**One-seat racing simulator with three screens and a moving base**

**Who and why**
- Arcades and event halls want a ride that draws a queue from across the room and can be run by one attendant.
- It should look like an armed race car from a game, above all from behind and from the side.

**Volume, price, maker**
- 100 a year.
- Works cost below EUR 16,000.
- The maker is a sheet-metal and welding shop with a small machining section. Tooling money is EUR 15,000 in all: no press dies, no large moulds. Two fitters and a hoist do the assembly.

**Ride**
- One rider up to 120 kg; seat reach adjustable by at least 140 mm.
- Heave of 300 mm at 250 mm/s; 12° of roll and of pitch each way, not all at once.
- Turns 75° each way at 75°/s.

**Site**
- Indoors, ten hours a day, with dust and spilt drinks.
- One 230 V, 16 A socket; 3.3 kW.
- No higher than 1.9 m when parked; below 650 kg.
- Fence no more than 4.2 m across, with the body gap of ISO 13854 (500 mm) to anything that moves.

**Loads**
- 1200 N from a foot wherever people climb or stand.
- Steering wheel: 800 N pull, 400 N downward. Brake pedal: 700 N. Rear bodywork: 400 N from a leaning hand.

**Must fit**
- Three 39-inch class screens, case 876 x 504 x 60 mm, VESA 400 x 200.
- Racing wheels with six M5 screws on a 70 mm circle.

**Safety**
- Rider and attendant can each stop the ride. It cannot start with the fence or the lap belt open.
- A power cut must not drop the rider, and the attendant must be able to bring him down without mains.

---

**What has to be moved**

I allow 190 kg for cockpit, seat and screens. With the rider that is about 310 kg, or 3.0 kN. Three supports carry 1.0 kN each on average, and 1.5 kN with half a g of heave. Sideways I allow 800 N at any one support, about a quarter of the moving weight.

A six-legged platform would give every motion, turning included, but it needs six screws, motors and drives, and 75° of turn is far beyond it. The cost aim rules it out. Three legs give heave, roll and pitch, and a turntable under them gives the turn: four motors in all, and all four can be the same 750 W servo.

**Hanging the cockpit instead of lifting it**

An electric cylinder with 350 mm of stroke is about a metre long when closed. Put under the seat, it would lift the floor to well over a metre. So the legs stand around the cockpit at 120°, and the cockpit hangs from their heads. The floor is then 629 mm up, reached by a step at 287 mm and a deck at 455 mm.

The front heads are 1340 mm apart and the rear one is 1163 mm behind them. 350 mm of difference gives atan(350/1340) = 14.6° of roll and atan(350/1163) = 16.7° of pitch.

Each leg swings on a plain hinge at its foot and ends in a ball at its head. The three hinges, square to their arms, hold the cockpit against sliding and twisting, so no separate guide is needed. The price is that the legs carry side load in bending.

**The leg**

A motor in line under the screw is simpler, but its 160 mm body and 35 mm shaft would replace only 52 mm of belt case and plate. The heads would rise 143 mm, which puts the front beam across the screens, or else the whole cockpit at 2.03 m. I fold the motor back beside the barrel, inside the base, and drive the screw by two toothed belts.

With one belt between brake and screw, a break would let that corner fall: at 1.0 to 1.5 kN a full stroke brings 350 to 525 J, and the lower buffers take 43. So two belts run side by side, each 9 mm wide, in a case no deeper than a single 15 mm belt needs. Holding 1.5 kN takes a pull of 1500 N x 0.010 m / (2π x 0.0286 m) = 83 N. The motor's peak torque brings 7.2 N m / 0.0191 m = 375 N, about a quarter of one belt's strength. Each pair is cut from one sleeve, so that both belts pull alike.

With a 10 mm lead and 24:36 pulleys, 2.39 N m x 1.5 x 0.85 x 2π/0.010 m gives 1.9 kN at 333 mm/s. Without the reduction it would be 1.3 kN, less than the 1.5 kN average above. The threefold peak is 5.7 kN. Three legs at that force and 122 mm/s take 2.1 kW, so above that speed the supply sets the limit.

The rod is C45 tube, 38 mm outside and 22.2 mm inside, so that the screw can run up into it. At full stroke the rear ball is 1405 mm above its pin and 610 mm above the guide bush: 800 N x 610 / 4760 mm³ = 103 MPa. The bush sees 3.2 kN on 38 x 50 mm, or 1.7 MPa, and may run dry. At the foot, 800 N x 1405 / 127 mm between bushes gives 8.8 kN on each.

The barrel is 640 mm long. At 722 mm it would guide the rod better, and the bush would see 2.3 kN. But a parked front fork would then stop 57 mm above its gland, or 39 mm when the lower buffers give their 18 mm, and the rider can lean out to it. The shorter barrel leaves 139 mm, and 121 mm at worst; ISO 13854 asks 120 mm for an arm. The price is a softer leg.

The barrel is a 6063 extrusion, 76.2 mm square, with bore, key groove, screw ports and switch slots drawn in one; its die is cheap tooling. Foot, belt case, drive plate, bearing block and gland are milled from 6061 bar. At 300 of each a year, castings would need patterns and the same machining afterwards.

**Turning without an end**

A central post with two spaced bearings would raise the deck and fill the middle, where the cables must pass. A slewing ring with a 420 mm race is 45 mm high and open inside. Its seats, a pad on the floor plate and the hub plate, are faced after welding, because welded plate isn't flat enough.

The ring has 125 teeth and the pinion 25; with a 40:1 gearbox the motor gives 420 N m at 90°/s. At 2.5 times that, the gearbox carries 1050/5 = 210 N m of its 230. I put the turning inertia at roughly 170 kg m², which reaches 75°/s in about half a second; this is to be tested.

A hanging cable loop would serve 75° each way, but it needs end stops that can catch the whole ride. I use a slip ring: an overrun meets nothing. A steel hoop behind the skirt keeps fingers from the teeth.

The floor plate is 9.5 mm steel, 1240 mm across and about 90 kg. Double the thickness would use up most of the mass still in hand. Its nine outer feet stand on a 590 mm radius. The middle of the step is 529 mm from the axis, inside the line between two feet, 554 mm out, so a person's weight there doesn't tip the ride.

**Frame, screens and show**

The cockpit is welded from sawn steel tube, mostly 44.45 mm square with 2 mm walls. Most panels are laser cut and bent, which needs no tooling; the louvred ones are punched on the turret press. The dashboard is vacuum formed over a plug, and the pods' small ABS end caps are the only moulding.

Three screens in a flat row would put their outer corners 1.51 m from the axis. With some 0.12 m of swing in roll and the 500 mm gap, the fence would be 4.27 m across. Turned in by 31°, the corners stay within 1.4 m and the fence is 3.8 m. The side screens hang on slots, so that they close up to the middle one.

A 6006 bearing just behind the wheel takes the rider's pull, so that the bought force-feedback unit doesn't. Wing, five exhaust pipes, two shoulder guns and two side pods make the look. The pods will be stepped on, so each has a 6.35 mm carrier bolted through the side rail.

**Power and wires**

Drives and switchgear stand on a tray in the base, behind two gasketed hatches; the computer stands there too, and is reached through the deck's lid. Two fans move an estimated 180 m³/h, so 700 W of heat warms the air by about 12 K. Two looms and an earth wire climb the right leg and hang in a loop to the front beam. The bus supply limits its input to 11.3 A, and the rest takes an estimated 3 A.

Both stops, the gate switch and the belt buckle run in series to a safety relay. It drops two contactors, which cut the drives and close the brakes. The attendant resets it for each ride.

**Building and servicing**

The order is floor plate and ring, turning frame with its drive, electrics, then the legs, built on the bench and pinned. The housing is lowered over them, the finished cockpit is hoisted onto the three heads, and the screens go on last. Shims at the feet take up the welded width.

Belts are checked monthly through a plugged hole and set by a cam from above. The hole leaves 6 mm clear inside the upper belt, where a hook and a 5 mm inspection camera reach the lower one. Changing a pair means propping the cockpit, lifting the housing and unpinning the leg. That is slow, and I accept it for a yearly job.

**Check against the brief**

The gaps at bumper and deck, under weak spots, have no guard in the model below; they hold up the release.

- Heave, roll and pitch: met, for 300 mm at 250 mm/s and 12° asked. The limit switches stand 5 mm inside each stop, which leaves 340 mm at 333 mm/s, 14.2° and 16.3°. The full angles need the legs at opposite ends of stroke.
- Turn 90° each way at 90°/s, for 75° at 75°/s: met.
- Rider 120 kg: met. Seated right back, he puts half his weight on the rear leg. Even with half of the whole 3.0 kN there, it holds 1.5 kN against 1.9 kN rated; half a g on top, 2.3 kN, comes out of the peak force. Seat travel 160 mm, for 140 mm: met.
- Parked height 1885 mm, or 1889 mm with the feet turned out, of 1900 mm: met, barely. Fence 3.8 m of 4.2 m: met.
- Mass: estimated at 500 to 560 kg of 650 kg, met on paper; to be weighed.
- Supply: 14.3 A at most from the 16 A socket, or 3.29 kW of the 3.3 kW: open while the 3 A is an estimate. The bus supply's limit follows from this: 3300 W / 230 V - 3 A = 11.3 A. At 12 A the ride would draw 3.45 kW, 5 % too much. Computer, screens and 24 V loads come to 658 W, or 2.9 A, before the power supply's loss and power factor. That current must be measured, and the bus supply's limit lowered by any excess.
- Foot, wheel, pedal and bodywork loads: to be tested.
- Screens and wheels: met by the VESA holes and the 70 mm circle.
- Stops and interlocks: met by the circuit, to be tested with ballast.
- Power cut: laid out, but not shown. Brakes hold the cockpit, and a key on the pendant releases them from a battery. For 1.5 kN on the rear leg a brake must hold 1500 N x 0.010 m / (2π x 1.5) = 1.6 N m, and more to stop a moving corner. The motor's data name no brake torque; it must be specified, then tested with ballast.
- Dust, spilt drinks, ten hours a day: to be tested. Lid and hatches have gaskets, but the louvres, leg openings and skirt are open. If dirt reaches the drives, the louvres need filters, the legs bellows and the skirt a brush seal.
- Cost and tooling: not costed; quotes must be set against EUR 16,000 and EUR 15,000 before release. Three legs alike but for one longer rod, one motor type and bent sheet serve them.

Weak spots: a broken belt shows only at the monthly check, and until then its corner hangs on the other. One belt cut under ballast must prove that the other holds. At full pitch the bumper comes within about 50 mm of the rear leg. That saves a finger but not a hand, so the fence is essential. Over the deck the cowl comes down to about 100 mm at full pitch, and the frame to 106 mm with the buffers pressed in, where an arm needs 120 mm. The fence doesn't keep out the rider. Until a trial shows that he can't reach these gaps, or guards are worked out that clear leg and deck in roll and pitch, I count his safety there as missed. On long legs the cockpit may sway at an estimated 2.6 to 3.5 Hz, which the first machine must show.

design.py (build123d, millimetres) builds the pieces and their assembly, and ends with product, the parts list, where each made piece names the folder of its shop programs. Its other words: bodies: what moves as one, the first standing still; joins: how the copies of a body hold; joints: a tree, each at 0 in the pose drawn; stops: copies that meet at the end of a range; loops: pins that close a linkage; couples: gears, screws, belts and cables; cables: drawn only; order: each copy with the way it comes from, and how far; show: about six seconds of the product at work; seat: steadied by a rider; carries: the load of its use; yearly: how many are made in a year; spec: the ratings, loads, sizes and flows of such a product; drives: what moves each axis; tools: tool points with their payload. Part 1 of 7:

FILE: design.py
"""Racing simulator: a cockpit hung between three electric legs (3-RPS) on a turning base. x is the rider's right, y is forward."""
import math
from collections import namedtuple
from functools import cache

from build123d import *


# ---- stock
THIN, SHEET, STIFF, HEAVY, STRAP, PLATE, STOUT, THICK = 1.52, 1.9, 2.28, 3.04, 4.76, 6.35, 7.94, 9.53
CLEARANCE = {3: 3.4, 4: 4.5, 5: 5.5, 6: 6.6, 8: 9, 10: 11, 12: 13.5}
PITCH = {3: 0.5, 4: 0.7, 5: 0.8, 6: 1, 8: 1.25, 10: 1.5, 12: 1.75}
RIVET_NUT = {4: (6, 8.7, 4.5), 5: (7, 9.8, 5.5), 6: (9, 11.2, 6.5)}  # reduced head, for walls up to 3: hole, length once set, length of thread
LOCK_NUT = {4: (7, 3.2, 5), 8: (13, 6.8, 9.2), 10: (16, 8.4, 11.4)}  # ISO 10511: across flats, height of the hexagon, whole height
SEAM = 0.2  # each flange stands back so far from a welded corner
LEAD_IN = 0.5  # chamfer of bores and pilots

# ---- floor plate and turntable
PLATE_D, FOOT_R, FOOT_D, FOOT_H, FEET, INNER_FOOT_R = 1240, 590, 40, 30, 9, 300
PLATE_Z = FOOT_H + THICK
FOOT_STUD, FOOT_SET, FOOT_KEY, KEY_HOLE, KEY_HOLES_AT = 12, 6, 6, 14, (240, 300)  # each foot levels 4 each way by a key from above; the tray is turned until a key hole is over an inner one
ANCHOR_R = 560  # under each arm a hole takes an M12 floor anchor, or a lifting eye
WINDOW_D, WINDOW_R = 100, 112  # four openings inside the slewing ring, to look at its seal and the slip ring
MAINS_HOLE, MAINS_AT, CORD_D, CORD_Z, CORD_CLAMP_R, CORD_CLAMP_H, LOOM_D, LOOM_X, LOOM_OUT = 40, 70, 11, 18.5, 330, 23, 13, 8, 10
SWEEP_R, BODY_GAP = 1400, 500  # a side screen's corner swings out to 1391 in roll; the site's fence stands the gap of ISO 13854 beyond that
FENCE_R = SWEEP_R + BODY_GAP
PENDANT_AT, PENDANT_R, PENDANT_SIZE, PENDANT_PITCH, GLAND_L, CORD_ENTRY = 60, FENCE_R + 130, (208, 72, 60), 48, 24, 7  # the attendant's controls hang on the outside of the fence
GATE_OUT, GATE_SIZE, GATE_HOLES = 190, (88, 25, 13), 78  # coded switch for the fence's gate, on a lead from the pendant
SLIP_D, SLIP_H, SLIP_FLANGE, SLIP_FLANGE_T, SLIP_BOLT_R, SLIP_NECK, SLIP_NECK_HOLE = 45, 84, 84, 2, 35, 20, 22.5
MODULE, RING_TEETH, PINION_TEETH, BACKLASH = 4, 125, 25, 0.3
RACE_D, RING_BORE, RING_H, RING_STEP, OUTER_BOLT_R, INNER_BOLT_R = 420, 345, 37, 8, 227, 190
RING_BOLTS, RING_SINK, FLAG_H, FLAG_GAP = 12, 11, 6, 1
RING_PAD_D, RING_PAD_BORE, RING_PAD_STOCK, RING_PAD_T, RING_PAD_CLAMP_R = 480, 370, 19.05, 15, 195  # both seats of the slewing ring are faced after welding, flat to 0.1, with a pilot
HUB_STOCK, HUB_T, HUB_SEAT_D, HUB_CLAMP_R, PILOT_PLAY = 15.88, 14, 436, 162, 0.2
RING_Z = PLATE_Z + RING_PAD_T
YAW_R, YAW_AT, YAW_GEARBOX, YAW_RANGE = MODULE * (RING_TEETH + PINION_TEETH) / 2, 64, 40, 90  # the slip ring lets it turn all round, so an overrun meets nothing
GEARBOX_D, GEARBOX_L, GEARBOX_PILOT, GEARBOX_BOLT_R, GEARBOX_SHAFT, GEARBOX_SHAFT_L = 115, 130, 80, 50, 25, 55
GEARBOX_COLLAR, GEARBOX_COLLAR_L, GEARBOX_END_THREAD = 35, 6, 22  # shoulder of the output shaft, and M10 in its end to DIN 332
PINION_W, PINION_HUB, PINION_HUB_L, PINION_KEY = 26, 50, 23.5, (8, 3.3)  # keyway to DIN 6885
PINION_WASHER_D = 40  # the pinion stands 0.5 past the shaft's end, so the end screw clamps it against the shoulder
GREASE_AT, GREASE_R, GREASE_HOLE, RACE_Z, PORT_FACE = 310, 380, 12, 14.7, 0.5  # a line leads from a nipple behind the right hatch to the raceway
ELBOW_H, ELBOW_REACH, ELBOW_SOCKET, GREASE_TUBE, GREASE_STUD = 12, 18.5, 12, 4, 5.5
SIGHT_AT, SIGHT_W, SIGHT_END = 0, 36, 255  # a slot in the tray: as the base is turned, every ring bolt and tooth passes under it
ADAPTER_D, ADAPTER_BOLT_R, ADAPTER_SLIDE, PINION_HOLE = 168, 70, 3, 116
HUB_Z, HUB_R = RING_Z + RING_H + RING_STEP, 215
SPOKE_W, SPOKE_H, SPOKE_WALL, SPOKE_END, SPOKE_Z = 152.4, 50.8, 6.35, 642, HUB_Z + HUB_T  # 800 N across a leg's head twists its spoke with 13 MPa
TRAY_Z, TRAY_SIDE, TRAY_END, TRAY_HOLE = SPOKE_Z + SPOKE_H + HEAVY, 398, 505, 50
CHEEK_T, CHEEK_L, CHEEK_TAPER, CHEEK_TAIL, CHEEK_EAR = 15.88, 165, 70, 12, 28  # that load gives 24 MPa where a cheek leaves the spoke
CLEVIS_TIE = (98, -110, 55)  # half width, inner and outer end; an unpinned leg comes to rest on it at 9.5 degrees
GUARD_R, GUARD_T, GUARD_H = 403, 2, 63.5
BOSS_STOCK, EARTH_BOSS_L = 12.7, 14
ARMS = (0, -120, 120)  # rear, left and right arm, turned from -y
SIDES = (0, 120, -120)  # front, left and right wall, turned from +y

# ---- base housing (inside sizes)
SKIRT_Z, SHOULDER_Z, BAND_Z, DECK_Z, WALL, BAND = 62, 290, 436, 452, 410, 335
ARM_HALF, ARM_END, ARM_END_Z, RAMP_TOP, OPENING_HALF, OPENING_R = 113, 776, 305, 565, 62, 615
LID_ARMS, LID_LAP = ((100, 534, 440), (47, 493, 360), (47, 493, 360)), 24  # half width, end and root of each arm
VENT_X, VENT_Z, VENT_SLOPE, VENT_PITCH, VENTS, LOUVRE = 200, 102, 52, 18, 5, (60, 11, 6.5)  # length, width and height of a pressed louvre
STEP_X, STEP_W, STEP_OUT, STEP_BOX_W, STEP_BOX_TOP, STEP_BOX_FOOT = 232, 304, 127, 230, 112, 45
HATCH_HALF, HATCH_SPAN, HATCH_CORNER, HATCH_LAP = 290, (-124, 138), 12, 18  # front and right wall open from the tray nearly to the deck; the span runs down and up from the shoulder
HATCH_SCREW_X, HATCH_SCREW_UP, HOUSING_EARTH = 100, (-30, 55), (-340, 230)
GASKET_T, GASKET_GAP, GASKET_INSET, GASKET_STOP = 3, 2, 1, (4.3, 8)  # foam under lid and hatches, squeezed by a third; each screw comes tight on a spacer ring in it
LID_EDGE, LID_SCREWS = 13, 3  # the lid's screws stand so far inside its edge, and so many more along each long side
DECK_BEAM, DECK_BEAM_OUT, DECK_BEAM_ENDS = 38.1, 13, (40, 232)  # under the lid's long sides; 1200 N on one foot sags the deck 1.3 at most, with 115 MPa
WELL_DEEP = 55  # the ramp is turned down on both sides of a leg's opening
WALL_RIB = ((40, 2), (205, 2), (52, 90), (2, 160), (-48, 160), (-8, 84))  # on the left wall's slope

# ---- legs: z from the foot pin along the leg, +y toward the middle of the base
PIVOT_R, PIVOT_Z, LEAN, STROKE = 703, 146, 4, 350  # drawn on their lower stops, which keep the frame 124 above the deck, and the cowl about 100 at full pitch
BLOCK, FOOT_HALF, CASE_H, CASE_FLOOR, CASE_END, DRIVE_T, HOUSING_H, TIE = 95.25, 25, 40, 6, 168, 12, 32, 39
SINK_D, SINK_DEEP, TIE_THREAD, CASE_THREAD, PORT_THREAD, SLEEVE_THREAD, NUT_THREAD = 14, 9, 20, 16, 22, 8, 16
CASE_Z = FOOT_HALF
DRIVE_Z = CASE_Z + CASE_H
HOUSING_Z = DRIVE_Z + DRIVE_T
BARREL_Z = HOUSING_Z + HOUSING_H
BARREL, BARREL_BORE, BARREL_L, BARREL_CORNER, PORT, SPIGOT_H = 76.2, 63, 640, 6, 29, 4  # short enough to leave room for an arm under a parked fork
PILOT_D = BARREL_BORE - 0.15  # the pilots centre block and gland, and the barrel's milled ends square them
GROOVE_W, GROOVE_TO, SWITCH_W, SWITCH_NECK, SWITCH_DEEP, SWITCH_X = 10.4, 34.5, 6.4, 5, 4.4, 9
GREASE_PORT = 8  # with the rod drawn in, it faces the nipple in the ball nut; the barrel also breathes here
GLAND_Z, GLAND_H, BOSS_D, BOSS_H = BARREL_Z + BARREL_L, 47, 66, 13
BUSH_D, BUSH_L, WIPER_D, WIPER_H = 42, 50, 48, 7  # wrapped bush to ISO 3547; 800 N across the head at full stroke gives 1.7 MPa, and PV 0.6 of the 1.8 that it bears dry
PIN_D, PIN_BUSH_D, PIN_BUSH_L, PIN_BUSH_FLANGE, PIN_FLANGE_D, SHIM_T, END_PLAY = 25, 28, 21.5, 1.5, 35, 1, 0.2  # 800 N across a leg's head gives 17 MPa in a bush; the shims are chosen at assembly
FOOT_W = SPOKE_W - END_PLAY - 2 * (PIN_BUSH_FLANGE + SHIM_T)
CLEVIS_W, PIN_SHIMS = SPOKE_W + 2 * CHEEK_T, 3  # the welded clevis may be 3 wider or narrower: none to six shims lie under the circlip
BELT_PITCH, BELT_W, BELT_STEP, BELT_TEETH, MOTOR_TEETH, SCREW_TEETH, MOTOR_Y, BELT_Z = 5, 9, 9.5, 75, 24, 36, 112.1, 52.5  # HTD 5M; two belts side by side, and either holds the corner
POCKET_R, POCKET_W, POCKET_L, POCKET_CORNER, RETAINER_BORE, SCREW_WAY = 32, 80, 88, 8, 30, 22
MOTOR_SLIDE, SLIDE_Y = 8, MOTOR_Y - 2  # the motor slides 6 in to take the belt, and up to 2 out to tighten it
CAM_X, CAM_D, CAM_H, CAM_THROW, CAM_STUD = -31, 20, 8, 2, 10  # a cam screw jacks the motor outward
GAUGE_HOLE, GAUGE_AT, MOTOR_KEY_HOLE = 16, (23, 59), 12  # over a span of the belt; and in the ramp, over the motor's inner screws; all plugged
NUT_PLATE, NUT_PLATE_GAP, NUT_PLATE_CORNER = 77, 51, 6
MOTOR, MOTOR_L, MOTOR_PILOT, MOTOR_BOLT_R, MOTOR_SHAFT, MOTOR_SHAFT_L = 80, 160, 70, 45, 19, 35  # 750 W servo, 80 mm frame
MOTOR_FLANGE, SOCKET_Y, SOCKET_Z, SOCKET_D, PLUG_L = 12, 53, (112, 146), (23, 12), (56, 32)  # power with the brake's pair, and encoder
BEARING_D, BEARING_BORE, BEARING_W = 35, 15, 11  # 7202 B
SCREW_D, SCREW_LEAD, SCREW_L, SCREW_END, SCREW_END_L, GUIDE_L = 20, 10, 495, 12, 30, 14
SCREW_Z = HOUSING_Z + 2 * BEARING_W
NUT_D, NUT_L, NUT_FLANGE, NUT_FLANGE_T, NUT_FLATS, NUT_BOLT_R = 36, 60, 58, 12, 44, 23.5  # DIN 69051 nut 20 x 10
BUFFER_T, BUFFER_D, BUFFER_BORE, BUFFER_NOTCH, BUFFERS = 12, 50, 24, 12, 3  # the lower stack takes 43 J in 18, and an overrun at full speed brings 37 with the weight's work
NUT_Z = BARREL_Z + SPIGOT_H + BUFFERS * BUFFER_T  # rod drawn in
NIPPLE_Z = NUT_Z + NUT_FLANGE_T / 2
PISTON_Z, PISTON_D, PISTON_L, ROD_SEAT, BAND_D, BAND_W, BAND_AT = NUT_Z + NUT_FLANGE_T, 61.5, 100, 35, 59.7, 10, (8, 82)
PISTON_BORE, NUT_SEAT, MAGNET_HOLE, MAGNET_DEEP = 23, 50, 6.1, 3.5
KEY_W, KEY_L, KEY_T, KEY_FLOOR, ROD_SCREW_Z = 10, 40, 8, 26, 74
ROD_STOCK, ROD_D, ROD_WALL, ROD_L, ROD_THREAD, ROD_HOLE, ROD_HOLE_DEEP = 38.1, 38, 7.938, (777, 722, 722), 24, 6.2, 3.5  # rear, left and right rod
ROD_PLAY, ROD_CHROME = 0.03, 0.02  # play on the diameter, and hard chrome on each side
ROD_GROUND = ROD_D - ROD_PLAY - 2 * ROD_CHROME  # ground to h6; chromed, it is 38 f7, the shaft of a bush to ISO 3547
ROD_BORE, ROD_HOLE_Z = ROD_STOCK - 2 * ROD_WALL, ROD_SCREW_Z + ROD_SEAT - PISTON_L
GUIDE_BUSH, SCREW_GUIDE = (ROD_D, BUSH_D, BUSH_L, 0.6), (12.1, 21.7, GUIDE_L, 0.8)  # bore, outside, length, chamfer; the bush as pressed in
ROD_Z = PISTON_Z + PISTON_L - ROD_SEAT
STOP_TUBE_D, STOP_TUBE_WALL = 47.625, 4.7
STOP_TUBE_L = GLAND_Z - SPIGOT_H - BUFFER_T - STROKE - PISTON_Z - PISTON_L
FORK_W, FORK_D, FORK_DOWN, FORK_UP, FORK_GAP, FORK_FLOOR, FORK_STUD, HEAD_PIN = 63.5, 50.8, 52, 21, 40, 29, 30, 16
FORK_CORNER, FORK_RELIEF = 4, (1.2, 4)
BALL_Z = [ROD_Z + length + FORK_DOWN for length in ROD_L]  # a fork stays 139 or more above its gland, and 121 with the lower buffers pressed in
EYE_D, EYE_W, BALL_D, EYE_STUD, EYE_NUT_Z, EYE_NUT_T = 50, 18, 34.9, 78, 32, 10  # rod end M20 x 1.5
SLEEVE_HALF, SLEEVE_Z, SLEEVE_TOP = 38.8, 138, GLAND_Z + GLAND_H
SLOT_W, SLANT_PITCH, SLANTS, RUNG_PITCH, RUNGS = 7, 37, 16, 25, 24

# ---- cockpit frame: (y, z) on the centre lines of its two side frames
TUBE, TUBE_WALL, FRAME_X = 44.45, 2, 233
FLOOR_Z, HEEL_Y, TOE_Y = 605, -429, 830
KNEE, NECK = (-697, 1259), (-752, 1610)
DIAGONAL = ((440, FLOOR_Z), (665, 1000))
BRACE = ((628, 935), (470, 1140))
SEAT_RAIL_Z, SEAT_POST_Y, BEARER_Y, HEEL_CROSS_Y, FLOOR_PITCH = 758, -60, (-110, -400), -380, 154
SIDE_RAIL, SIDE_RAIL_X, SIDE_RAIL_Y = 38.1, 305, (-620, -85)
SEAT_Z = SEAT_RAIL_Z + 1.5 * TUBE
BEAM_Y, BEAM_H, BEAM_BEND_X, POST_TOP = 455, 63.5, 270, 1256
HEAD_W, HEAD_H, HEAD_L = 50.8, 38.1, 82
WING_RAIL_D, WING_RAIL = 31.75, ((SIDE_RAIL_X, -542, SEAT_Z), (335, -885, 1503))
ARM_RAIL_D, ARM_RAIL_R, ARM_RAIL_Y, ARM_RAIL_PATH, ARM_RAIL_END_Z, NOTCH_D = 25.4, 80, -215, ((0, 0), (0, 75), (100, 232)), 1200, 32
HOOP, HOOP_PATH = 50.8, ((208, -752, NECK[1] + TUBE + THICK), (268, -752, 1714), (178, -636, 1850))
BRACE_W, STRUT_X, STRUT_W, STRUT_T = 31.75, 103, (18, 46), 12.7
FLOOR_HALF, FLOOR_Y, MAT_Y, PEDAL_X, PEDAL_Y, PEDAL_Z, PEDAL_LEAN, PEDAL_TRAVEL, PEDAL_L = 208, (62, 765), 395, (-100, 0, 100), 575, 22, 22, 18, 98
PEDAL_HOLE_Y = PEDAL_Y - 42
FLOOR_CROSS_Y = [PEDAL_HOLE_Y + k * FLOOR_PITCH for k in range(-3, 2)]  # five tubes carry the floor; the pedals are screwed to the last two
MAT_T, LENS_T, PLUG_HEAD, PLUG_DEEP = 3, 3, 3, 13
CRUSH_D, CRUSH_WALL, CRUSH_HOLE = 14.287, 2.6, 14.5  # sleeves where a bolt passes through a tube
POST_D, POST_L, POST_THREAD = 19.05, 32, 12  # spacers that carry the dashboard and the cowl
COWL_X = FRAME_X + TUBE / 2 + POST_L
COWL = ((388, 572), (722, 1160), (815, 1160), (935, 1000), (935, 800), (800, 572))
COWL_VENT, GRILLE_T = ((772, 700), (600, 738), (650, 672), (766, 648)), 2

# ---- seat: rows of (place along it, back of the shell, half width, depth of the bolsters)
SEAT_BACK = ((852, -372, 195, 130), (950, -412, 228, 170), (1090, -455, 236, 135), (1225, -490, 226, 118), (1335, -515, 236, 150), (1445, -540, 252, 140),
             (1520, -555, 222, 115), (1590, -566, 150, 100), (1680, -577, 134, 100), (1755, -578, 112, 86), (1795, -566, 62, 50))
SEAT_PAN = ((-395, 856, 190, 120), (-320, 843, 228, 165), (-200, 840, 235, 150), (-70, 852, 236, 140), (25, 868, 236, 110), (95, 868, 232, 70), (140, 858, 215, 42))
SEAT_HALF, SEAT_BOLTS, SEAT_FOOT_X = 240, ((-55, 905), (-371, 935)), 268
BELT_ANCHOR, BELT_TAB = (-322, 882), 3
RUNNER_W, RUNNER_H, RUNNER_WALL, RUNNER_Y, SEAT_TRAVEL = 32, 24, 2, (-425, -45), 160  # drawn right back; the backrest comes from 806 to 646 behind the wheel
RUNNER_LUG, RUNNER_SCREW_Y, HANDLE_D, HANDLE_Y, HANDLE_Z, HANDLE_IN = (-205, -195), (-140, -376), 10, 70, 17, 25
MOUNT_Z = SEAT_Z + SHEET + RUNNER_H
STOP_AT, STOP_BOX, STOP_PAD = (308, -150), (40, 60, 46), (24, 92)  # the rider's emergency stop, at his right hand

# ---- controls, dashboard and screens
WHEEL_AT, WHEEL_TILT, WHEEL_D, WHEEL_GRIP, WHEEL_BOLT_R, HUB_D, HUB_L = (0, 328, 1335), 10, 300, 30, 35, 29, 153
PADDLE = ((90, 28), (90, 54), (76, 84), (70, 84), (76, 54), (76, 30))  # the shift paddles are drawn in one with the spokes
HUB_FLANGE, HUB_FLANGE_T, WHEEL_SHAFT, HUB_SEAT, HUB_SCREW_Z, WHEEL_BASE_L = 84, 10, 15, 50, 30, 88
HUB_BORE_L, HUB_PIN, HUB_PIN_L, HUB_PIN_Z = HUB_SEAT + 0.5, 5, 28, 41  # a spring pin takes the torque, and the set screw the play
COLUMN_SEAT, COLUMN_BEARING_D, COLUMN_BEARING_W, COLUMN_BACK = 30, 55, 13, 17  # 6006, so far behind the wheel; of 800 N on the rim it leaves 130 N across the wheel base's shaft, and no pull
HUB_SHOULDER, HUB_GROOVE, HUB_GROOVE_W, HUB_LAND = 36, 28.6, 1.6, 3  # groove to DIN 471
HUB_GROOVE_Z = HUB_L - COLUMN_BACK - COLUMN_BEARING_W - HUB_GROOVE_W
COLUMN_L, COLUMN_D, COLUMN_BORE, COLUMN_HEAD, COLUMN_HEAD_L, COLUMN_TAPER, COLUMN_RELIEF = 127, 46, 31, 75, 20, 15, (49, 5)  # 800 N on the rim gives 41 MPa at its thread
COLUMN_THREAD, COLUMN_PITCH, COLUMN_STUD, COLUMN_UNDERCUT, COLUMN_KEY_HOLE = 40, 1.5, 16, (1.2, 3), 9
RETAINER_R, RETAINER_THREAD = 32.5, 11
MOUNT_D, MOUNT_FLANGE_T, MOUNT_BOLT_R, MOUNT_PILOT, MOUNT_PILOT_L, BASE_NOSE = 50, 9, 31, 44, 7, 31  # the column's socket centres the column and the wheel base on one axis
BRACKET_T = STOUT  # 400 N on the rim gives 90 MPa
DASH_Z, DASH_T, DASH_HOLE = 1190, 2.6, 50
DASH_FOOT = ((0, 404), (250, 404), (690, 334), (716, 360), (704, 452), (560, 484), (380, 650), (0, 672))
DASH_RAKE = 14
LENSES = {"White lens": (478, 572), "Red lens": (576, 608), "Amber lens": (612, 664)}
DIAL_D, DIAL_EYE, DIAL_FOOT, DIAL_X = 70, 26, 6, (-160, -82)
SCREEN_W, SCREEN_H, SCREEN_EDGE, SCREEN_DEEP, BEZEL, SCREEN_Y, SCREEN_Z, SCREEN_TURN = 876, 504, 28, 60, 8, 750, 1556, 31
VESA = (400, 200)  # VESA 400 x 200, M6
VESA_SLIDE = 6  # slots let each side screen close up to the middle one
SCREEN_SOCKETS, PLUG_WINDOW = ((-25, -215), (25, -215)), (92, 34)  # mains and HDMI, and the window in the back for their plugs
TIE_ON_X, TIE_ON_DROP = 445, 75  # where the looms are clamped under the right beam arm
CARRIER, UPRIGHT_X, DROP_X, DROP_Z, SILL_HALF = 38.1, 330, 130, 1227, 470
LUG_HOLES, LUG_HOLE, LUG_WASHER = [(-32, 0), (2, 0)], 11, (6.4, 17, 3)  # carrier and cockpit are drilled in jigs after welding; the lugs float 2.5 each way
SILL_SHIM = HEAVY  # none to 6, chosen so that the lugs lie flat under the beam

# ---- trim
GUN_AT, GUN_D, GUN_L, GUN_WALL = (482, -850, 1506), 101.6, 178, 3
BREECH_D, BREECH_L, BREECH_NECK, BREECH_GROOVE, BREECH_EDGE, BREECH_HOLE, BREECH_DEEP = 124, 58, (112, 24), (106, 4), 5, 22.5, 25
CAN_D, CAN_ANGLE, CAN_Y = 50.8, 30, (20, 170)
GUN_BARREL_D, GUN_BARREL_R, GUN_BARREL_L, GUN_BARRELS, GUN_RING_D, GUN_RING_T, GUN_RING_Y = 22.225, 34, 320, 6, 108, 12.7, (290, 376, 464)
GUN_BARREL_WALL = 1.2
SADDLE_T, SADDLE_WEB, SADDLE_HALF, SADDLE_END, SADDLE_Y, SADDLE_SCREW_Z = 12.7, 6.35, 40, 33, (60, 158), 30  # two saddles give each drum a flat seat on its cradle
CRADLE_Z, CRADLE_X, CRADLE_T = 1398, 522, STRAP
CRADLE_IN = GUN_AT[0] - GUN_D / 2 - SADDLE_WEB - CRADLE_T
GUN_ARM, GUN_STAY = (1578, 1518), (1305, 1425)  # heights at the post and at the gun
WING_AT, WING_HALF, WING_TIP, WING_DEEP, WING_STEP, WING_DROP, WING_NOTCH = (0, -855, WING_RAIL[1][2]), 355, 428, 135, (100, 9), 70, 250
WING_CORNER, WING_LIP, WING_SQUARE = 50, 24, (1, 3.5)  # the slanted ends run square for so far beside each bend
WING_SPLAY, TRIM_LAP = 20, 8  # the notch widens so much; a bright frame laps its edge, and stands as far into it
PIPE_D, PIPE_PITCH, PIPES, PIPE_Z, PIPE_END, PIPE_BAND_W = 44.45, 78, 5, 1342, -878, 64
POD_X, POD_Y, POD_RAKE = 400, -500, 0.475
POD_TOP, POD_WIDE, POD_BOTTOM, POD_TAIL = (48, 63), 74, (42, -95), -220
POD_FRONT, NOSE_FRONT, NOSE_BOTTOM = (110, 205, 140), (365, 440, 405), -66  # y at the top, the waist and the bottom
POD_Z = SEAT_Z - POD_TOP[1] - THIN
POD_CARRIER_T, POD_BOLT_Y = PLATE, (5, 120, 235)  # a rider's 1200 N on a pod sags it 0.7 at most, with 135 MPa in the carrier
CAP_L, CAP_WALL, CAP_DRAFT, CAP_JOINT = 34, 1.8, 0.3, -0.8
SHELF_Y, SHELF_TONGUE, SHELF_DROP = (-680, -775, -822), 128, 26
BUMPER_Y, BUMPER_MIDDLE_Y, BUMPER_X, BUMPER_DIP, BUMPER_H = (-563, -581), (-520, -534), (150, 85), 50, (52, 40)  # its middle stays 50 from the rear leg at full pitch

LOW = (Align.CENTER, Align.CENTER, Align.MIN)
HIGH = (Align.CENTER, Align.CENTER, Align.MAX)
EX, EY, EZ = Vector(1, 0, 0), Vector(0, 1, 0), Vector(0, 0, 1)
HANDS = (-1, 1)  # left, right


# =====================================================================================================================
# Ways of modelling that many pieces share
# =====================================================================================================================
def sin(degrees):
    return math.sin(math.radians(degrees))


def cos(degrees):
    return math.cos(math.radians(degrees))


def polar(r, degrees, z=0):
    return Vector(r * cos(degrees), r * sin(degrees), z)


def corners(x, y):
    return [(x, y), (-x, y), (-x, -y), (x, -y)]


def both(half):
    """An outline from its right half; points on the middle line stand once."""
    return [*half, *[(-p[0], *p[1:]) for p in half[::-1] if p[0]]]


def handed(points, hand):
    return [(hand * p[0], *p[1:]) for p in points]


def spot(point, out):
    """The place of a screw whose head bears at point and looks along out."""
    return Location(Plane(Vector(point), z_dir=Vector(out)))


def point_of(place, *local):
    return (place * Pos(*local)).position


def way_of(place, *local):
    return point_of(place, *local) - place.position


def disc(d, z0, z1, mode=Mode.ADD, at=(0, 0)):
    with Locations((*at, z0)):
        Cylinder(d / 2, z1 - z0, align=LOW, mode=mode)


def slab(x0, x1, y0, y1, z0, z1, mode=Mode.ADD):
    with Locations(((x0 + x1) / 2, (y0 + y1) / 2, (z0 + z1) / 2)):
        Box(abs(x1 - x0), abs(y1 - y0), abs(z1 - z0), mode=mode)


def outline(points, corner=0):
    with BuildSketch() as sketch:
        Polygon(*points, align=None) if sum(a[0] * b[1] - b[0] * a[1] for a, b in zip(points, [*points[1:], points[0]])) > 0 else Polygon(*points[::-1], align=None)
        if corner:
            fillet(sketch.vertices(), corner)
    return sketch.sketch


def turned(profile):
    """A round piece from its half section (r, z)."""
    with BuildPart() as piece:
        revolve(Plane.XZ * outline(profile), axis=Axis.Z)
    return piece.part


def ring(bore, d, height, edge=0.0):
    r, big = bore / 2, d / 2
    if not edge:
        return turned([(r, 0), (big, 0), (big, height), (r, height)])
    return turned([(r + edge, 0), (big - edge, 0), (big, edge), (big, height - edge), (big - edge, height), (r + edge, height), (r, height - edge), (r, edge)])


def lead_in(d, inside=True):
    """The cutter for the chamfer on a bore's mouth, or round a pilot's end, at z = 0."""
    r = d / 2
    return turned([(r + LEAD_IN, 0), (r - 1, 0), (r - 1, -LEAD_IN - 1)] if inside else [(r - LEAD_IN, 0), (r + 1, 0), (r + 1, -LEAD_IN - 1)])


def folded(t, out, *facets):
    """Sheet of thickness t on the side `out` of the first facet. Each later facet is bent, at an inside radius of t, about the edge that it shares
    with the earliest facet that has one; where two facets meet otherwise, they leave a seam."""
    rims = [[Vector(p) for p in facet] for facet in facets]
    normal = lambda rim: sum((a.cross(b) for a, b in zip(rim, rim[1:] + rim[:1])), Vector()).normalized()
    sides = lambda rim: list(zip(rim, rim[1:] + rim[:1]))
    same = lambda a, b: (a - b).length < 1e-4
    if normal(rims[0]).dot(Vector(out)) < 0:
        rims[0].reverse()
    shared = []
    for j in range(1, len(rims)):
        found = [(i, a, b, same(a, c)) for i in range(j) for a, b in sides(rims[i]) for c, d in sides(rims[j]) if same(a, c) and same(b, d) or same(a, d) and same(b, c)]
        if found[0][3]:
            rims[j].reverse()
        shared += [(i, j, a, b, k == 0) for k, (i, a, b, _) in enumerate(found)]
    normals, faces, bends = [normal(rim) for rim in rims], [Face(Wire.make_polygon(rim)) for rim in rims], []
    for i, j, a, b, bent in shared:
        along, angle = (b - a).normalized(), normals[i].get_angle(normals[j])
        inward = {i: normals[i].cross(along), j: along.cross(normals[j])}
        hollow = inward[j].dot(normals[i]) > 0
        back = (t * (1 + hollow) if bent else t * hollow) * math.tan(math.radians(angle / 2)) + SEAM * (not bent)
        for k in (i, j):
            p, q = a - along * 2 * back, b + along * 2 * back
            faces[k] = max((faces[k] - Face(Wire.make_polygon([p - inward[k], q - inward[k], q + inward[k] * back, p + inward[k] * back]))).faces(), key=lambda f: f.area)
        if bent:
            bends.append((i, j, a, along, (b - a).length, inward, back, angle, hollow))
    solids = [Solid.extrude(face, n * t) for face, n in zip(faces, normals)]
    for i, j, a, along, length, inward, back, angle, hollow in bends:
        ends = [[s for v in faces[k].vertices() if abs((Vector(v) - a).dot(inward[k]) - back) < 1e-4 and -3 * back <= (s := (Vector(v) - a).dot(along)) <= length + 3 * back] for k in (i, j)]
        p, q = (a + inward[i] * back + along * s for s in (max(map(min, ends)), min(map(max, ends))))
        hinge = Axis(p + normals[i] * t * (2 if hollow else -1), normals[i].cross(normals[j]))
        solids.append(Solid.revolve(Face(Wire.make_polygon([p, q, q + normals[i] * t, p + normals[i] * t])), angle, hinge))
    return solids[0].fuse(*solids[1:], tol=1e-4).clean().solid() if bends else solids[0]


def strip(t, out, path, width):
    """Sheet bent to a path of points, and swept by the vector width."""
    return folded(t, out, *[[Vector(a), Vector(b), Vector(b) + Vector(width), Vector(a) + Vector(width)] for a, b in zip(path, path[1:])])


def slot(a, b, out, width, t):
    """The cutter for a round-ended slot from a to b through a sheet whose normal is out."""
    a, b = Vector(a), Vector(b)
    with BuildPart() as cutter:
        with BuildSketch(Plane((a + b) / 2, x_dir=b - a, z_dir=Vector(out))):
            SlotCenterToCenter((b - a).length, width)
        extrude(amount=t + 1, both=True)
    return cutter.part


Member = namedtuple("Member", "section length start end place")


def box_tube(w, h=None, wall=TUBE_WALL):
    return {"type": "box", "w": w, "h": h or w, "wall": wall, "r": 2 * wall}


def round_tube(d, wall=TUBE_WALL):
    return {"type": "tube", "d": d, "wall": wall}


def member(section, a, b, side=EX, start=None, end=None):
    """A sawn length on the line from a to b, its width along side. start, end: the planes (point, normal) that it is cut to; else it is cut square."""
    a, b, way = Vector(a), Vector(b), (Vector(b) - Vector(a)).normalized()
    across = (side - way * side.dot(way)).normalized()
    up, cuts, ends = way.cross(across), [], []
    for point, n in (start or (a, way), end or (b, way)):
        ends.append(a + way * ((Vector(point) - a).dot(n) / way.dot(n)))
        cuts.append(tuple(round(math.degrees(math.atan(-n.dot(v) / n.dot(way))), 2) + 0.0 for v in (across, up)))
    return Member(section, round((ends[1] - ends[0]).length, 2), *cuts, Location(Plane(ends[0], x_dir=way, z_dir=up)))


def flank(m, toward):
    """The plane of that side of a square tube which looks toward a direction."""
    n, half = max(((way_of(m.place, *v), m.section[k] / 2) for k, v in (("w", (0, 1, 0)), ("w", (0, -1, 0)), ("h", (0, 0, 1)), ("h", (0, 0, -1)))), key=lambda f: f[0].dot(toward))
    return m.place.position + n * half, n


def mitre(a, b, c):
    return Vector(b), (Vector(b) - Vector(a)).normalized() + (Vector(c) - Vector(b)).normalized()


def sawn(name):
    """The tube of that name along x from its first cut, with its screw holes."""
    m = TUBES[name][0]
    s = m.section
    with BuildPart() as tube:
        with BuildSketch(Plane.YZ.offset(-150)):
            if s["type"] == "box":
                RectangleRounded(s["w"], s["h"], s["r"])
                RectangleRounded(s["w"] - 2 * s["wall"], s["h"] - 2 * s["wall"], s["r"] - s["wall"], mode=Mode.SUBTRACT)
            else:
                Circle(s["d"] / 2)
                Circle(s["d"] / 2 - s["wall"], mode=Mode.SUBTRACT)
        extrude(amount=m.length + 300)
        for x, angles, keep in ((0, m.start, Keep.TOP), (m.length, m.end, Keep.BOTTOM)):
            split(bisect_by=Plane((x, 0, 0), z_dir=(1, *(-math.tan(math.radians(v)) for v in angles))), keep=keep)
    return pierced(tube.part, name)


Screws = namedtuple("Screws", "standard d length spots through into grip", defaults=[None])  # grip: what lies between the head and a rivet nut, if it goes into one


def holes(name, part):
    """The screw holes of a piece, in its own coordinates: (place, diameter, depth, kind), the kind being clearance, thread or rivet nut."""
    box, found = part.bounding_box(), {}
    for screws in SCREWS.values():
        if name == screws.into or name in screws.through:
            for local in (place.inverse() * s for place in PLACES[name] for s in screws.spots):
                ends = (local.position, point_of(local, 0, 0, -screws.length))
                if all(min(a, b) < hi + 0.1 and max(a, b) > lo - 0.1 for a, b, lo, hi in zip(*ends, box.min, box.max)):
                    if name != screws.into:
                        hole = local, CRUSH_HOLE if name in TUBES else GASKET_STOP[1] if name.endswith("gasket") else CLEARANCE[screws.d], screws.length + 2, "clearance"
                    elif screws.grip:
                        hole = local * Pos(0, 0, -screws.grip), *RIVET_NUT[screws.d][:2], "rivet nut"
                    else:
                        hole = local, screws.d, screws.length + 2, "thread"
                    found[tuple(round(v) for v in local.position)] = hole
    return list(found.values())


def pierced(part, name):
    """The piece with the holes of the screws that are listed for it. A rivet nut's hole is countersunk, so that its small head lies flush."""
    with BuildPart() as piece:
        add(part)
        for place, d, depth, kind in holes(name, part):
            with Locations(place * Pos(0, 0, 0.5)):
                Cylinder(d / 2, depth + 0.5, align=HIGH, mode=Mode.SUBTRACT)
            if kind == "rivet nut":
                with Locations(place):
                    add(lead_in(d), mode=Mode.SUBTRACT)
    return piece.part


def flat(sketch, t, name=None):
    with BuildPart() as plate:
        extrude(sketch, amount=t, dir=(0, 0, 1))
    return pierced(plate.part, name) if name else plate.part


def tapped_hole(d, depth, pitch=None, drilled=None):
    """The cutter for a blind thread that starts at z = 0 and runs down, with the tap drill's hole and point."""
    pitch = pitch or PITCH[d]
    core, drilled = round(d - pitch + 0.01, 1) / 2, drilled or depth + 3 * pitch
    return turned([(0, 0), (d / 2, 0), (d / 2, -depth), (core, -depth), (core, -drilled), (0, -drilled - core * 0.6)])


def grease_port(depth):
    """The cutter for an M6 port at z = 0, and the passage under it."""
    return turned([(0, 0), (3, 0), (3, -8), (1.5, -8), (1.5, -depth), (0, -depth)])


def gear_outline(teeth, steps):
    """Involute teeth of 20 degrees, the first on +x."""
    pitch = MODULE * teeth / 2
    base, tip, root = pitch * cos(20), pitch + MODULE, pitch - 1.25 * MODULE
    roll = lambda r: math.degrees(math.tan(math.acos(base / r)) - math.acos(base / r))
    half = lambda r: 90 / teeth - math.degrees(BACKLASH / 4 / pitch) + roll(pitch) - roll(max(r, base))
    radii = [root + (tip - root) * k / steps for k in range(steps + 1)]
    edges = []
    for a in (360 * k / teeth for k in range(teeth)):
        edges += [Edge.make_spline([polar(r, a - half(r)) for r in radii]), Edge.make_line(polar(tip, a - half(tip)), polar(tip, a + half(tip))),
                  Edge.make_spline([polar(r, a + half(r)) for r in radii[::-1]]), Edge.make_line(polar(root, a + half(root)), polar(root, a + 360 / teeth - half(root)))]
    return Face(Wire(edges))


def fastener(standard, d, length):
    """ISO 4762 cap screws, ISO 7380 button screws and ISO 4026 set screws."""
    r, key = d / 2, {3: 2.5, 4: 3, 5: 4, 6: 5, 8: 6, 10: 8, 12: 10}[d]
    shank = [(0, -length), (r - 0.6, -length), (r, 0.6 - length), (r, 0)]
    if standard == "ISO4762":
        big, top = {3: 5.5, 4: 7, 5: 8.5, 6: 10, 8: 13, 10: 16, 12: 18}[d] / 2, d
        head = [(big, 0), (big, 0.9 * d), (big - 0.1 * d, d), (0, d)]
    elif standard == "ISO7380":
        big, top, key = {3: 5.7, 4: 7.6, 5: 9.5, 6: 10.5, 8: 14}[d] / 2, 0.55 * d, {3: 2, 4: 2.5, 5: 3, 6: 4, 8: 5}[d]
        head = [(big, 0), (big, 0.15 * top), (0.85 * big, 0.55 * top), (0.45 * big, top), (0, top)]
    else:
        top, key, head = 0, d / 2, [(0, 0)]
    with BuildPart() as screw:
        add(turned(shank + head))
        with BuildSketch(Plane.XY.offset(top)):
            RegularPolygon(key / 2, 6, major_radius=False)
        extrude(amount=-0.45 * d, mode=Mode.SUBTRACT)
    return screw.part


def hex_nut(d, flats, height):
    with BuildPart() as nut:
        with BuildSketch():
            RegularPolygon(flats / 2, 6, major_radius=False)
            Circle(d / 2, mode=Mode.SUBTRACT)
        extrude(amount=height)
    return nut.part


def lock_nut(d):
    flats, hexagon, height = LOCK_NUT[d]
    with BuildPart() as nut:
        add(hex_nut(d, flats, hexagon))
        add(turned([(d / 2, hexagon), (0.47 * flats, hexagon), (0.4 * flats, height), (d / 2, height)]))
    return nut.part


def rivet_nut(d):
    """At its length once set, flush with z = 0; the collar that folds out behind the wall is left off"""
    hole, length, threaded = RIVET_NUT[d]
    r, neck = hole / 2, 0.58 * d
    return turned([(neck, 0), (r + LEAD_IN, 0), (r, -LEAD_IN), (r, 0.4 - length), (r - 0.4, -length), (d / 2, -length), (d / 2, threaded - length), (neck, threaded - length)])


def hole_plug(d, grip):
    """Its head bears on z = 0, and its barb catches behind a wall as thick as grip."""
    r = d / 2 - 0.05
    return turned([(0, 0), (r - 0.8, 0), (r - 0.8, -grip - 2.5), (r - 0.3, -grip - 2.5), (r + 0.35, -grip), (r, -grip), (r, 0), (r + 1.8, 0), (r + 1.2, 0.8), (0, 0.8)])


def circlip(groove, t):
    """DIN 471, as it sits in its groove."""
    with BuildPart() as clip:
        with BuildSketch():
            Circle(groove / 2 + 2.4)
            with Locations((groove / 2 + 2, 0)):
                RectangleRounded(4, 9, 1.5)
            Circle(groove / 2, mode=Mode.SUBTRACT)
            with Locations((groove / 2 + 2, 0)):
                Rectangle(8, 1.5, mode=Mode.SUBTRACT)
        extrude(amount=t)
    return clip.part


# =====================================================================================================================
# Layout: where each copy stands
# =====================================================================================================================
HERE = Location()
ARM = [Rot(0, 0, a) for a in ARMS]
SIDE = [Rot(0, 0, a) for a in SIDES]
LEG = [arm * Pos(0, -PIVOT_R, PIVOT_Z) * Rot(LEAN, 0, 0) for arm in ARM]
HEAD = [leg * Pos(0, 0, z) for leg, z in zip(LEG, BALL_Z)]
BALL = [head.position for head in HEAD]
EYE = [Pos(ball) * arm for ball, arm in zip(BALL, ARM)]
YAW = Pos(polar(YAW_R, YAW_AT, SPOKE_Z + STOUT)) * Rot(0, 0, YAW_AT)
YAW_MOTOR = YAW * Pos(0, 0, GEARBOX_L)
ALONG_X, UPSIDE = Rot(0, 90, 0), Rot(180, 0, 0)
UPRIGHT = Location(Plane((0, 0, 0), x_dir=(0, -1, 0), z_dir=(-1, 0, 0)))  # a plate drawn as (radius, height) beside the rear arm

HALF, INSIDE = TUBE / 2, FRAME_X - TUBE / 2
HEAD_Z = [ball.Z + EYE_NUT_Z + EYE_NUT_T for ball in BALL]
BEAM_Z, DASH_RAIL_Z = HEAD_Z[1] + BEAM_H / 2, HEAD_Z[1] - HALF
BEAM_BEND = [Vector(hand * BEAM_BEND_X, BEAM_Y, BEAM_Z) for hand in HANDS]
BEAM_TIP = [Vector(ball.X, ball.Y, BEAM_Z) for ball in BALL[1:]]
BEAM_WAY = [(tip - bend).normalized() for tip, bend in zip(BEAM_TIP, BEAM_BEND)]
HEAD_REACH = HEAD_L - HEAD_W / 2
KNEE_CROSS_Y = BALL[0].Y + HEAD_REACH + HALF
POST_WAY = Vector(0, NECK[0] - KNEE[0], NECK[1] - KNEE[1]).normalized()
POST_BACK = EX.cross(POST_WAY)
RAKE_WAY = Vector(0, KNEE[0] - HEEL_Y, KNEE[1] - FLOOR_Z).normalized()
RAKE_BACK = EX.cross(RAKE_WAY)
FLOOR_TOP = FLOOR_Z + HALF
SQUARE, LIGHT = box_tube(TUBE), box_tube(CARRIER)


def node(hand, yz):
    return Vector(hand * FRAME_X, *yz)


def on_post(x, z):
    """A point in the middle plane of the upper posts."""
    return Vector(x, *KNEE) + POST_WAY * ((z - KNEE[1]) / POST_WAY.Z)


def on_rake(x, z):
    return Vector(x, *KNEE) + RAKE_WAY * ((z - KNEE[1]) / RAKE_WAY.Z)


def level(z):
    return Vector(0, 0, z), EZ


def across(y, z, half=INSIDE, section=SQUARE):
    return member(section, (-half, y, z), (half, y, z), EY)


def side_frame(hand):
    heel, toe, knee, neck = (node(hand, yz) for yz in ((HEEL_Y, FLOOR_Z), (TOE_Y, FLOOR_Z), KNEE, NECK))
    top = node(hand, (TOE_Y, POST_TOP - SILL_SHIM - THICK))
    lower = member(SQUARE, heel, knee, start=mitre(toe, heel, knee), end=mitre(heel, knee, neck))
    diagonal = member(SQUARE, *(node(hand, yz) for yz in DIAGONAL), start=level(FLOOR_TOP), end=level(DASH_RAIL_Z - HALF))
    seat_rail = [node(hand, yz) for yz in ((0, SEAT_RAIL_Z), (SEAT_POST_Y, SEAT_RAIL_Z), (SEAT_POST_Y, FLOOR_TOP))]
    corner = mitre(node(hand, (HEEL_Y, SEAT_RAIL_Z)), *seat_rail[1:])
    foot, tip = (Vector(p) for p in handed(WING_RAIL, hand))
    post_side, gun_side = (Vector(hand * (FRAME_X + HALF), 0, 0), EX), (Vector(hand * (CRADLE_IN), 0, 0), EX)
    k = HANDS.index(hand)
    return {
        "Floor rail": member(SQUARE, heel, toe, start=mitre(knee, heel, toe), end=mitre(heel, toe, top)),
        "Lower post": lower,
        "Upper post": member(SQUARE, knee, neck, start=mitre(heel, knee, neck), end=level(NECK[1])),
        "Front post": member(SQUARE, toe, top, start=mitre(heel, toe, top)),
        "Diagonal": diagonal,
        "Brace": member(box_tube(BRACE_W), *(node(hand, yz) for yz in BRACE), start=flank(diagonal, -EY), end=level(DASH_RAIL_Z - HALF)),
        "Dash rail": member(SQUARE, node(hand, (BEAM_Y - HALF, DASH_RAIL_Z)), node(hand, (TOE_Y - HALF, DASH_RAIL_Z))),
        "Seat rail": member(SQUARE, node(hand, (HEEL_Y, SEAT_RAIL_Z)), seat_rail[1], start=flank(lower, EY), end=corner),
        "Seat post": member(SQUARE, *seat_rail[1:], start=corner),
        "Side rail": member(box_tube(SIDE_RAIL), *((hand * SIDE_RAIL_X, y, SEAT_Z - SIDE_RAIL / 2) for y in SIDE_RAIL_Y)),
        "Wing rail": member(round_tube(WING_RAIL_D), foot, tip, (tip - foot).cross(EZ), start=level(foot.Z), end=level(tip.Z)),
        "Beam arm": member(box_tube(BEAM_H, TUBE, 3), BEAM_BEND[k], BEAM_TIP[k] - BEAM_WAY[k] * HEAD_REACH, EZ * hand, start=mitre(BEAM_BEND[1 - k], BEAM_BEND[k], BEAM_TIP[k])),
        "Gun arm": member(box_tube(TUBE, 50.8), on_post(post_side[0].X, GUN_ARM[0]), on_post(gun_side[0].X, GUN_ARM[1]), POST_BACK * hand, post_side, gun_side),
        "Gun stay": member(box_tube(TUBE, 19.05), on_post(post_side[0].X, GUN_STAY[0]), on_post(gun_side[0].X, GUN_STAY[1]), POST_BACK * hand, post_side, gun_side),
    }


def hoop():
    """Five mitred lengths; each is turned so that its section meets the next."""
    path = [Vector(p) for p in (*handed(HOOP_PATH, -1), *HOOP_PATH[::-1])]
    cuts = [level(path[0].Z), *(mitre(*path[k:k + 3]) for k in range(4)), level(path[0].Z)]
    side, tubes = EY, {}
    for k, name in enumerate(("Left hoop foot", "Left hoop side", "Hoop top", "Right hoop side", "Right hoop foot")):
        tubes[name] = [member(box_tube(HOOP), path[k], path[k + 1], side, cuts[k], cuts[k + 1])]
        n = cuts[k + 1][1].normalized()
        side = side - n * 2 * side.dot(n)
    return tubes


def screen_place(hand):
    """The middle of a screen's face, +y behind it; hand is 0 for the middle one."""
    return Pos(hand * (SCREEN_W + 1) / 2, SCREEN_Y, SCREEN_Z) * Rot(0, 0, -hand * SCREEN_TURN) * Pos(hand * (SCREEN_W + 1) / 2, 0, 0)


SCREEN = [screen_place(hand) for hand in (-1, 0, 1)]
SPINE_Y = SCREEN_DEEP + THIN + CARRIER / 2
SPINE_BEND = [Vector(hand * ((SCREEN_W + 1) / 2 + SPINE_Y * math.tan(math.radians(SCREEN_TURN / 2))), SCREEN_Y + SPINE_Y, SCREEN_Z) for hand in HANDS]
SPINE_TIP = [point_of(screen_place(hand), hand * 300, SPINE_Y, 0) for hand in HANDS]
LUG = [Location(Plane(tip - way * 125 - EZ * BEAM_H / 2, x_dir=way, z_dir=EZ)) for tip, way in zip(BEAM_TIP, BEAM_WAY)]
LUG_OUT, LUG_DROP, LUG_HALF = 28, 64, 50


def screen_stay(hand):
    k, screen = HANDS.index(hand), screen_place(hand)
    top, bottom = (point_of(screen, hand * DROP_X, SPINE_Y, z) for z in (-CARRIER / 2, DROP_Z - SCREEN_Z))
    drop = member(LIGHT, top, bottom, way_of(screen, 1, 0, 0))
    face, lug = flank(drop, way_of(screen, 0, -1, 0)), point_of(LUG[k], LUG_OUT, hand * (LUG_HALF - 16), 20 - LUG_DROP)
    landing = bottom + face[1] * CARRIER / 2 + EZ * 24
    return drop, member(round_tube(22.225), lug, landing, (landing - lug).cross(EZ), (lug, BEAM_WAY[k]), face)

def deck_beams():
    """The left and the right beam under the deck, and the one between them in front."""
    corner = lambda k, hand: point_of(ARM[k], hand * LID_ARMS[k][0], -LID_ARMS[k][2], DECK_Z - DECK_BEAM / 2)
    sides = []
    for k, hand in enumerate(HANDS):
        rear, front = corner(0, hand), corner(k + 1, -hand)
        way = (front - rear).normalized()
        out = way.cross(EZ) * hand
        sides.append(member(box_tube(DECK_BEAM), *(p + out * DECK_BEAM_OUT + way * on for p, on in zip((rear, front), DECK_BEAM_ENDS)), out))
    ends = [corner(k + 1, hand) + EY * DECK_BEAM_OUT for k, hand in enumerate(HANDS)]
    return {"Deck beam": sides, "Deck cross": [member(box_tube(DECK_BEAM), *ends, EY, flank(sides[0], EX), flank(sides[1], -EX))]}


TUBES = {name: [side_frame(hand)[name] for hand in HANDS] for name in side_frame(1)} | hoop() | deck_beams() | {
    "Spoke": [member(box_tube(SPOKE_W, SPOKE_H, SPOKE_WALL), *(point_of(arm, 0, -r, SPOKE_Z + SPOKE_H / 2) for r in (SPOKE_W / 2 / math.sqrt(3), SPOKE_END)), way_of(arm, 1, 0, 0)) for arm in ARM],
    "Outrigger": [member(box_tube(SPOKE_H), *(point_of(side, 0, r, SPOKE_Z + SPOKE_H / 2) for r in (120, WALL - PLATE)), way_of(side, 1, 0, 0)) for side in SIDE],
    "Floor cross": [across(y, FLOOR_Z) for y in FLOOR_CROSS_Y[:3:2]],
    "Pedal cross": [across(y, FLOOR_Z) for y in FLOOR_CROSS_Y[3:]],
    "Cross tube": [across(HEEL_CROSS_Y, FLOOR_Z), across(TOE_Y, FLOOR_Z + 2 * TUBE), across(TOE_Y, DASH_RAIL_Z),
                   member(SQUARE, on_rake(-INSIDE, 712), on_rake(INSIDE, 712), RAKE_BACK), across(FLOOR_CROSS_Y[1], FLOOR_Z)],
    "Knee cross": [across(KNEE_CROSS_Y, KNEE[1])],
    "Top bar": [across(NECK[0], NECK[1] + HALF, FRAME_X + HALF)],
    "Seat bearer": [across(y, SEAT_Z - HALF, SIDE_RAIL_X - SIDE_RAIL / 2) for y in BEARER_Y],
    "Cross beam": [member(box_tube(BEAM_H, TUBE, 3), *BEAM_BEND, EZ, mitre(BEAM_TIP[0], *BEAM_BEND), mitre(*BEAM_BEND, BEAM_TIP[1]))],
    "Screen sill": [across(SCREEN_Y + SPINE_Y, POST_TOP + CARRIER / 2, SILL_HALF, LIGHT)],
    "Screen upright": [member(LIGHT, *((hand * UPRIGHT_X, SCREEN_Y + SPINE_Y, z) for z in (POST_TOP + CARRIER, SCREEN_Z - CARRIER / 2))) for hand in HANDS],
    "Screen spine": [member(LIGHT, *SPINE_BEND, EZ, mitre(SPINE_TIP[0], *SPINE_BEND), mitre(*SPINE_BEND, SPINE_TIP[1]))],
    "Screen arm": [member(LIGHT, SPINE_BEND[k], SPINE_TIP[k], EZ * hand, mitre(SPINE_BEND[1 - k], SPINE_BEND[k], SPINE_TIP[k])) for k, hand in enumerate(HANDS)],
    "Screen drop": [screen_stay(hand)[0] for hand in HANDS],
    "Left screen stay": [screen_stay(-1)[1]],
    "Right screen stay": [screen_stay(1)[1]],
    "Exhaust pipe": [member(round_tube(PIPE_D, 1.2), (x, 0, PIPE_Z), (x, PIPE_END, PIPE_Z), start=(on_post(0, PIPE_Z) + POST_BACK * (HALF + THIN), POST_BACK)) for x in ((k - (PIPES - 1) / 2) * PIPE_PITCH for k in range(PIPES))],
}

WHEEL = Pos(WHEEL_AT) * Rot(90 - WHEEL_TILT, 0, 0)  # +z toward the rider, +y up
BRACKET_Y, BRACKET_BEND_Z = BEAM_Y + HALF, BEAM_Z + 20
BRACKET_AT = (Vector(0, BRACKET_Y, BRACKET_BEND_Z) - WHEEL.position).dot(way_of(WHEEL, 0, 0, 1))
WHEEL_BASE = WHEEL * Pos(0, 0, BRACKET_AT - BRACKET_T)
COLUMN_TUBE, COLUMN_BEARING, MOUNT_L = WHEEL * Pos(0, 0, -COLUMN_BACK - COLUMN_L), WHEEL * Pos(0, 0, -COLUMN_BACK - COLUMN_BEARING_W), -COLUMN_BACK - COLUMN_L - BRACKET_AT
PEDAL = [Pos(x, PEDAL_Y, FLOOR_TOP + SHEET) for x in PEDAL_X]
PEDAL_ARM = [pedal * Pos(0, 0, PEDAL_Z) * Rot(-PEDAL_LEAN, 0, 0) for pedal in PEDAL]
PEDAL_PAD = [arm * Pos(0, -6, PEDAL_L) * Rot(90, 0, 0) for arm in PEDAL_ARM]
GUN = [Pos(hand * GUN_AT[0], *GUN_AT[1:]) for hand in HANDS]
GUN_AXIS = [gun * Rot(-90, 0, 0) for gun in GUN]
CAN = [axis * Pos(polar((GUN_D + CAN_D) / 2, 90 - hand * (90 - CAN_ANGLE), CAN_Y[0])) for axis, hand in zip(GUN_AXIS, HANDS)]
POD = [Pos(hand * POD_X, POD_Y, POD_Z) for hand in HANDS]
DASH = Pos(0, BEAM_Y, DASH_Z)
DASH_POSTS = [Vector(hand * 248, BEAM_Y, BEAM_Z + BEAM_H / 2) for hand in HANDS] + [tip - way * 120 + EZ * BEAM_H / 2 for tip, way in zip(BEAM_TIP, BEAM_WAY)]
DASH_TOP = DASH_POSTS[0].Z + POST_L  # inside
COWL_POSTS = ((520, FLOOR_Z), (TOE_Y, 860), (700, 1061.4))
BACK = Location(Plane(on_rake(0, 1000) + RAKE_BACK * HALF, x_dir=EX, z_dir=RAKE_BACK))  # +y up the lower posts
EXHAUST = Location(Plane(on_post(0, PIPE_Z) + POST_BACK * HALF, x_dir=EX, z_dir=POST_BACK))
BINNACLE_RAKE, BINNACLE_H, BINNACLE_Y = 24, 96, 446
BINNACLE = Pos(0, BINNACLE_Y, DASH_TOP) * Rot(90 - BINNACLE_RAKE, 0, 0) * Pos(0, 0, DASH_T)  # its outer face, +y up
STOP = Pos(*STOP_AT, SEAT_Z + THICK)
RUNNER = [Pos(hand * SEAT_FOOT_X, 0, SEAT_Z + SHEET) for hand in HANDS]
TIE_ON = Location(Plane(BEAM_BEND[1] + BEAM_WAY[1] * (TIE_ON_X - BEAM_BEND_X) / BEAM_WAY[1].X - EZ * TIE_ON_DROP, x_dir=BEAM_WAY[1], z_dir=EZ)) * Pos(0, HALF + PLATE, 0)
TRAY = [side * Pos(0, 0, TRAY_Z) for side in SIDE]
BANK_X, BANK_Y, BANK_PITCH, COMB_H, COMB_GAP = -126, 257, 62, 20, 4  # bus supply and four drives in a row behind the front hatch; a hub bolt's key passes between two of their ears
BANK = [TRAY[0] * Pos(BANK_X + k * BANK_PITCH, BANK_Y, 0) for k in range(-2, 3)]
RAIL = TRAY[2] * Pos(0, 290, 0)
BOARD, BOARD_SIZE, BOARD_T, BOARD_HOLES, STANDOFF_H = Pos(0, -340, TRAY_Z), (180, 90), 2.4, corners(84, 39), 10
FAN_SIZE, FAN_Z, FAN_HOLES, FAN_T, FAN_GUARD_T = 120, 229, corners(52.5, 52.5), 38, 1.6
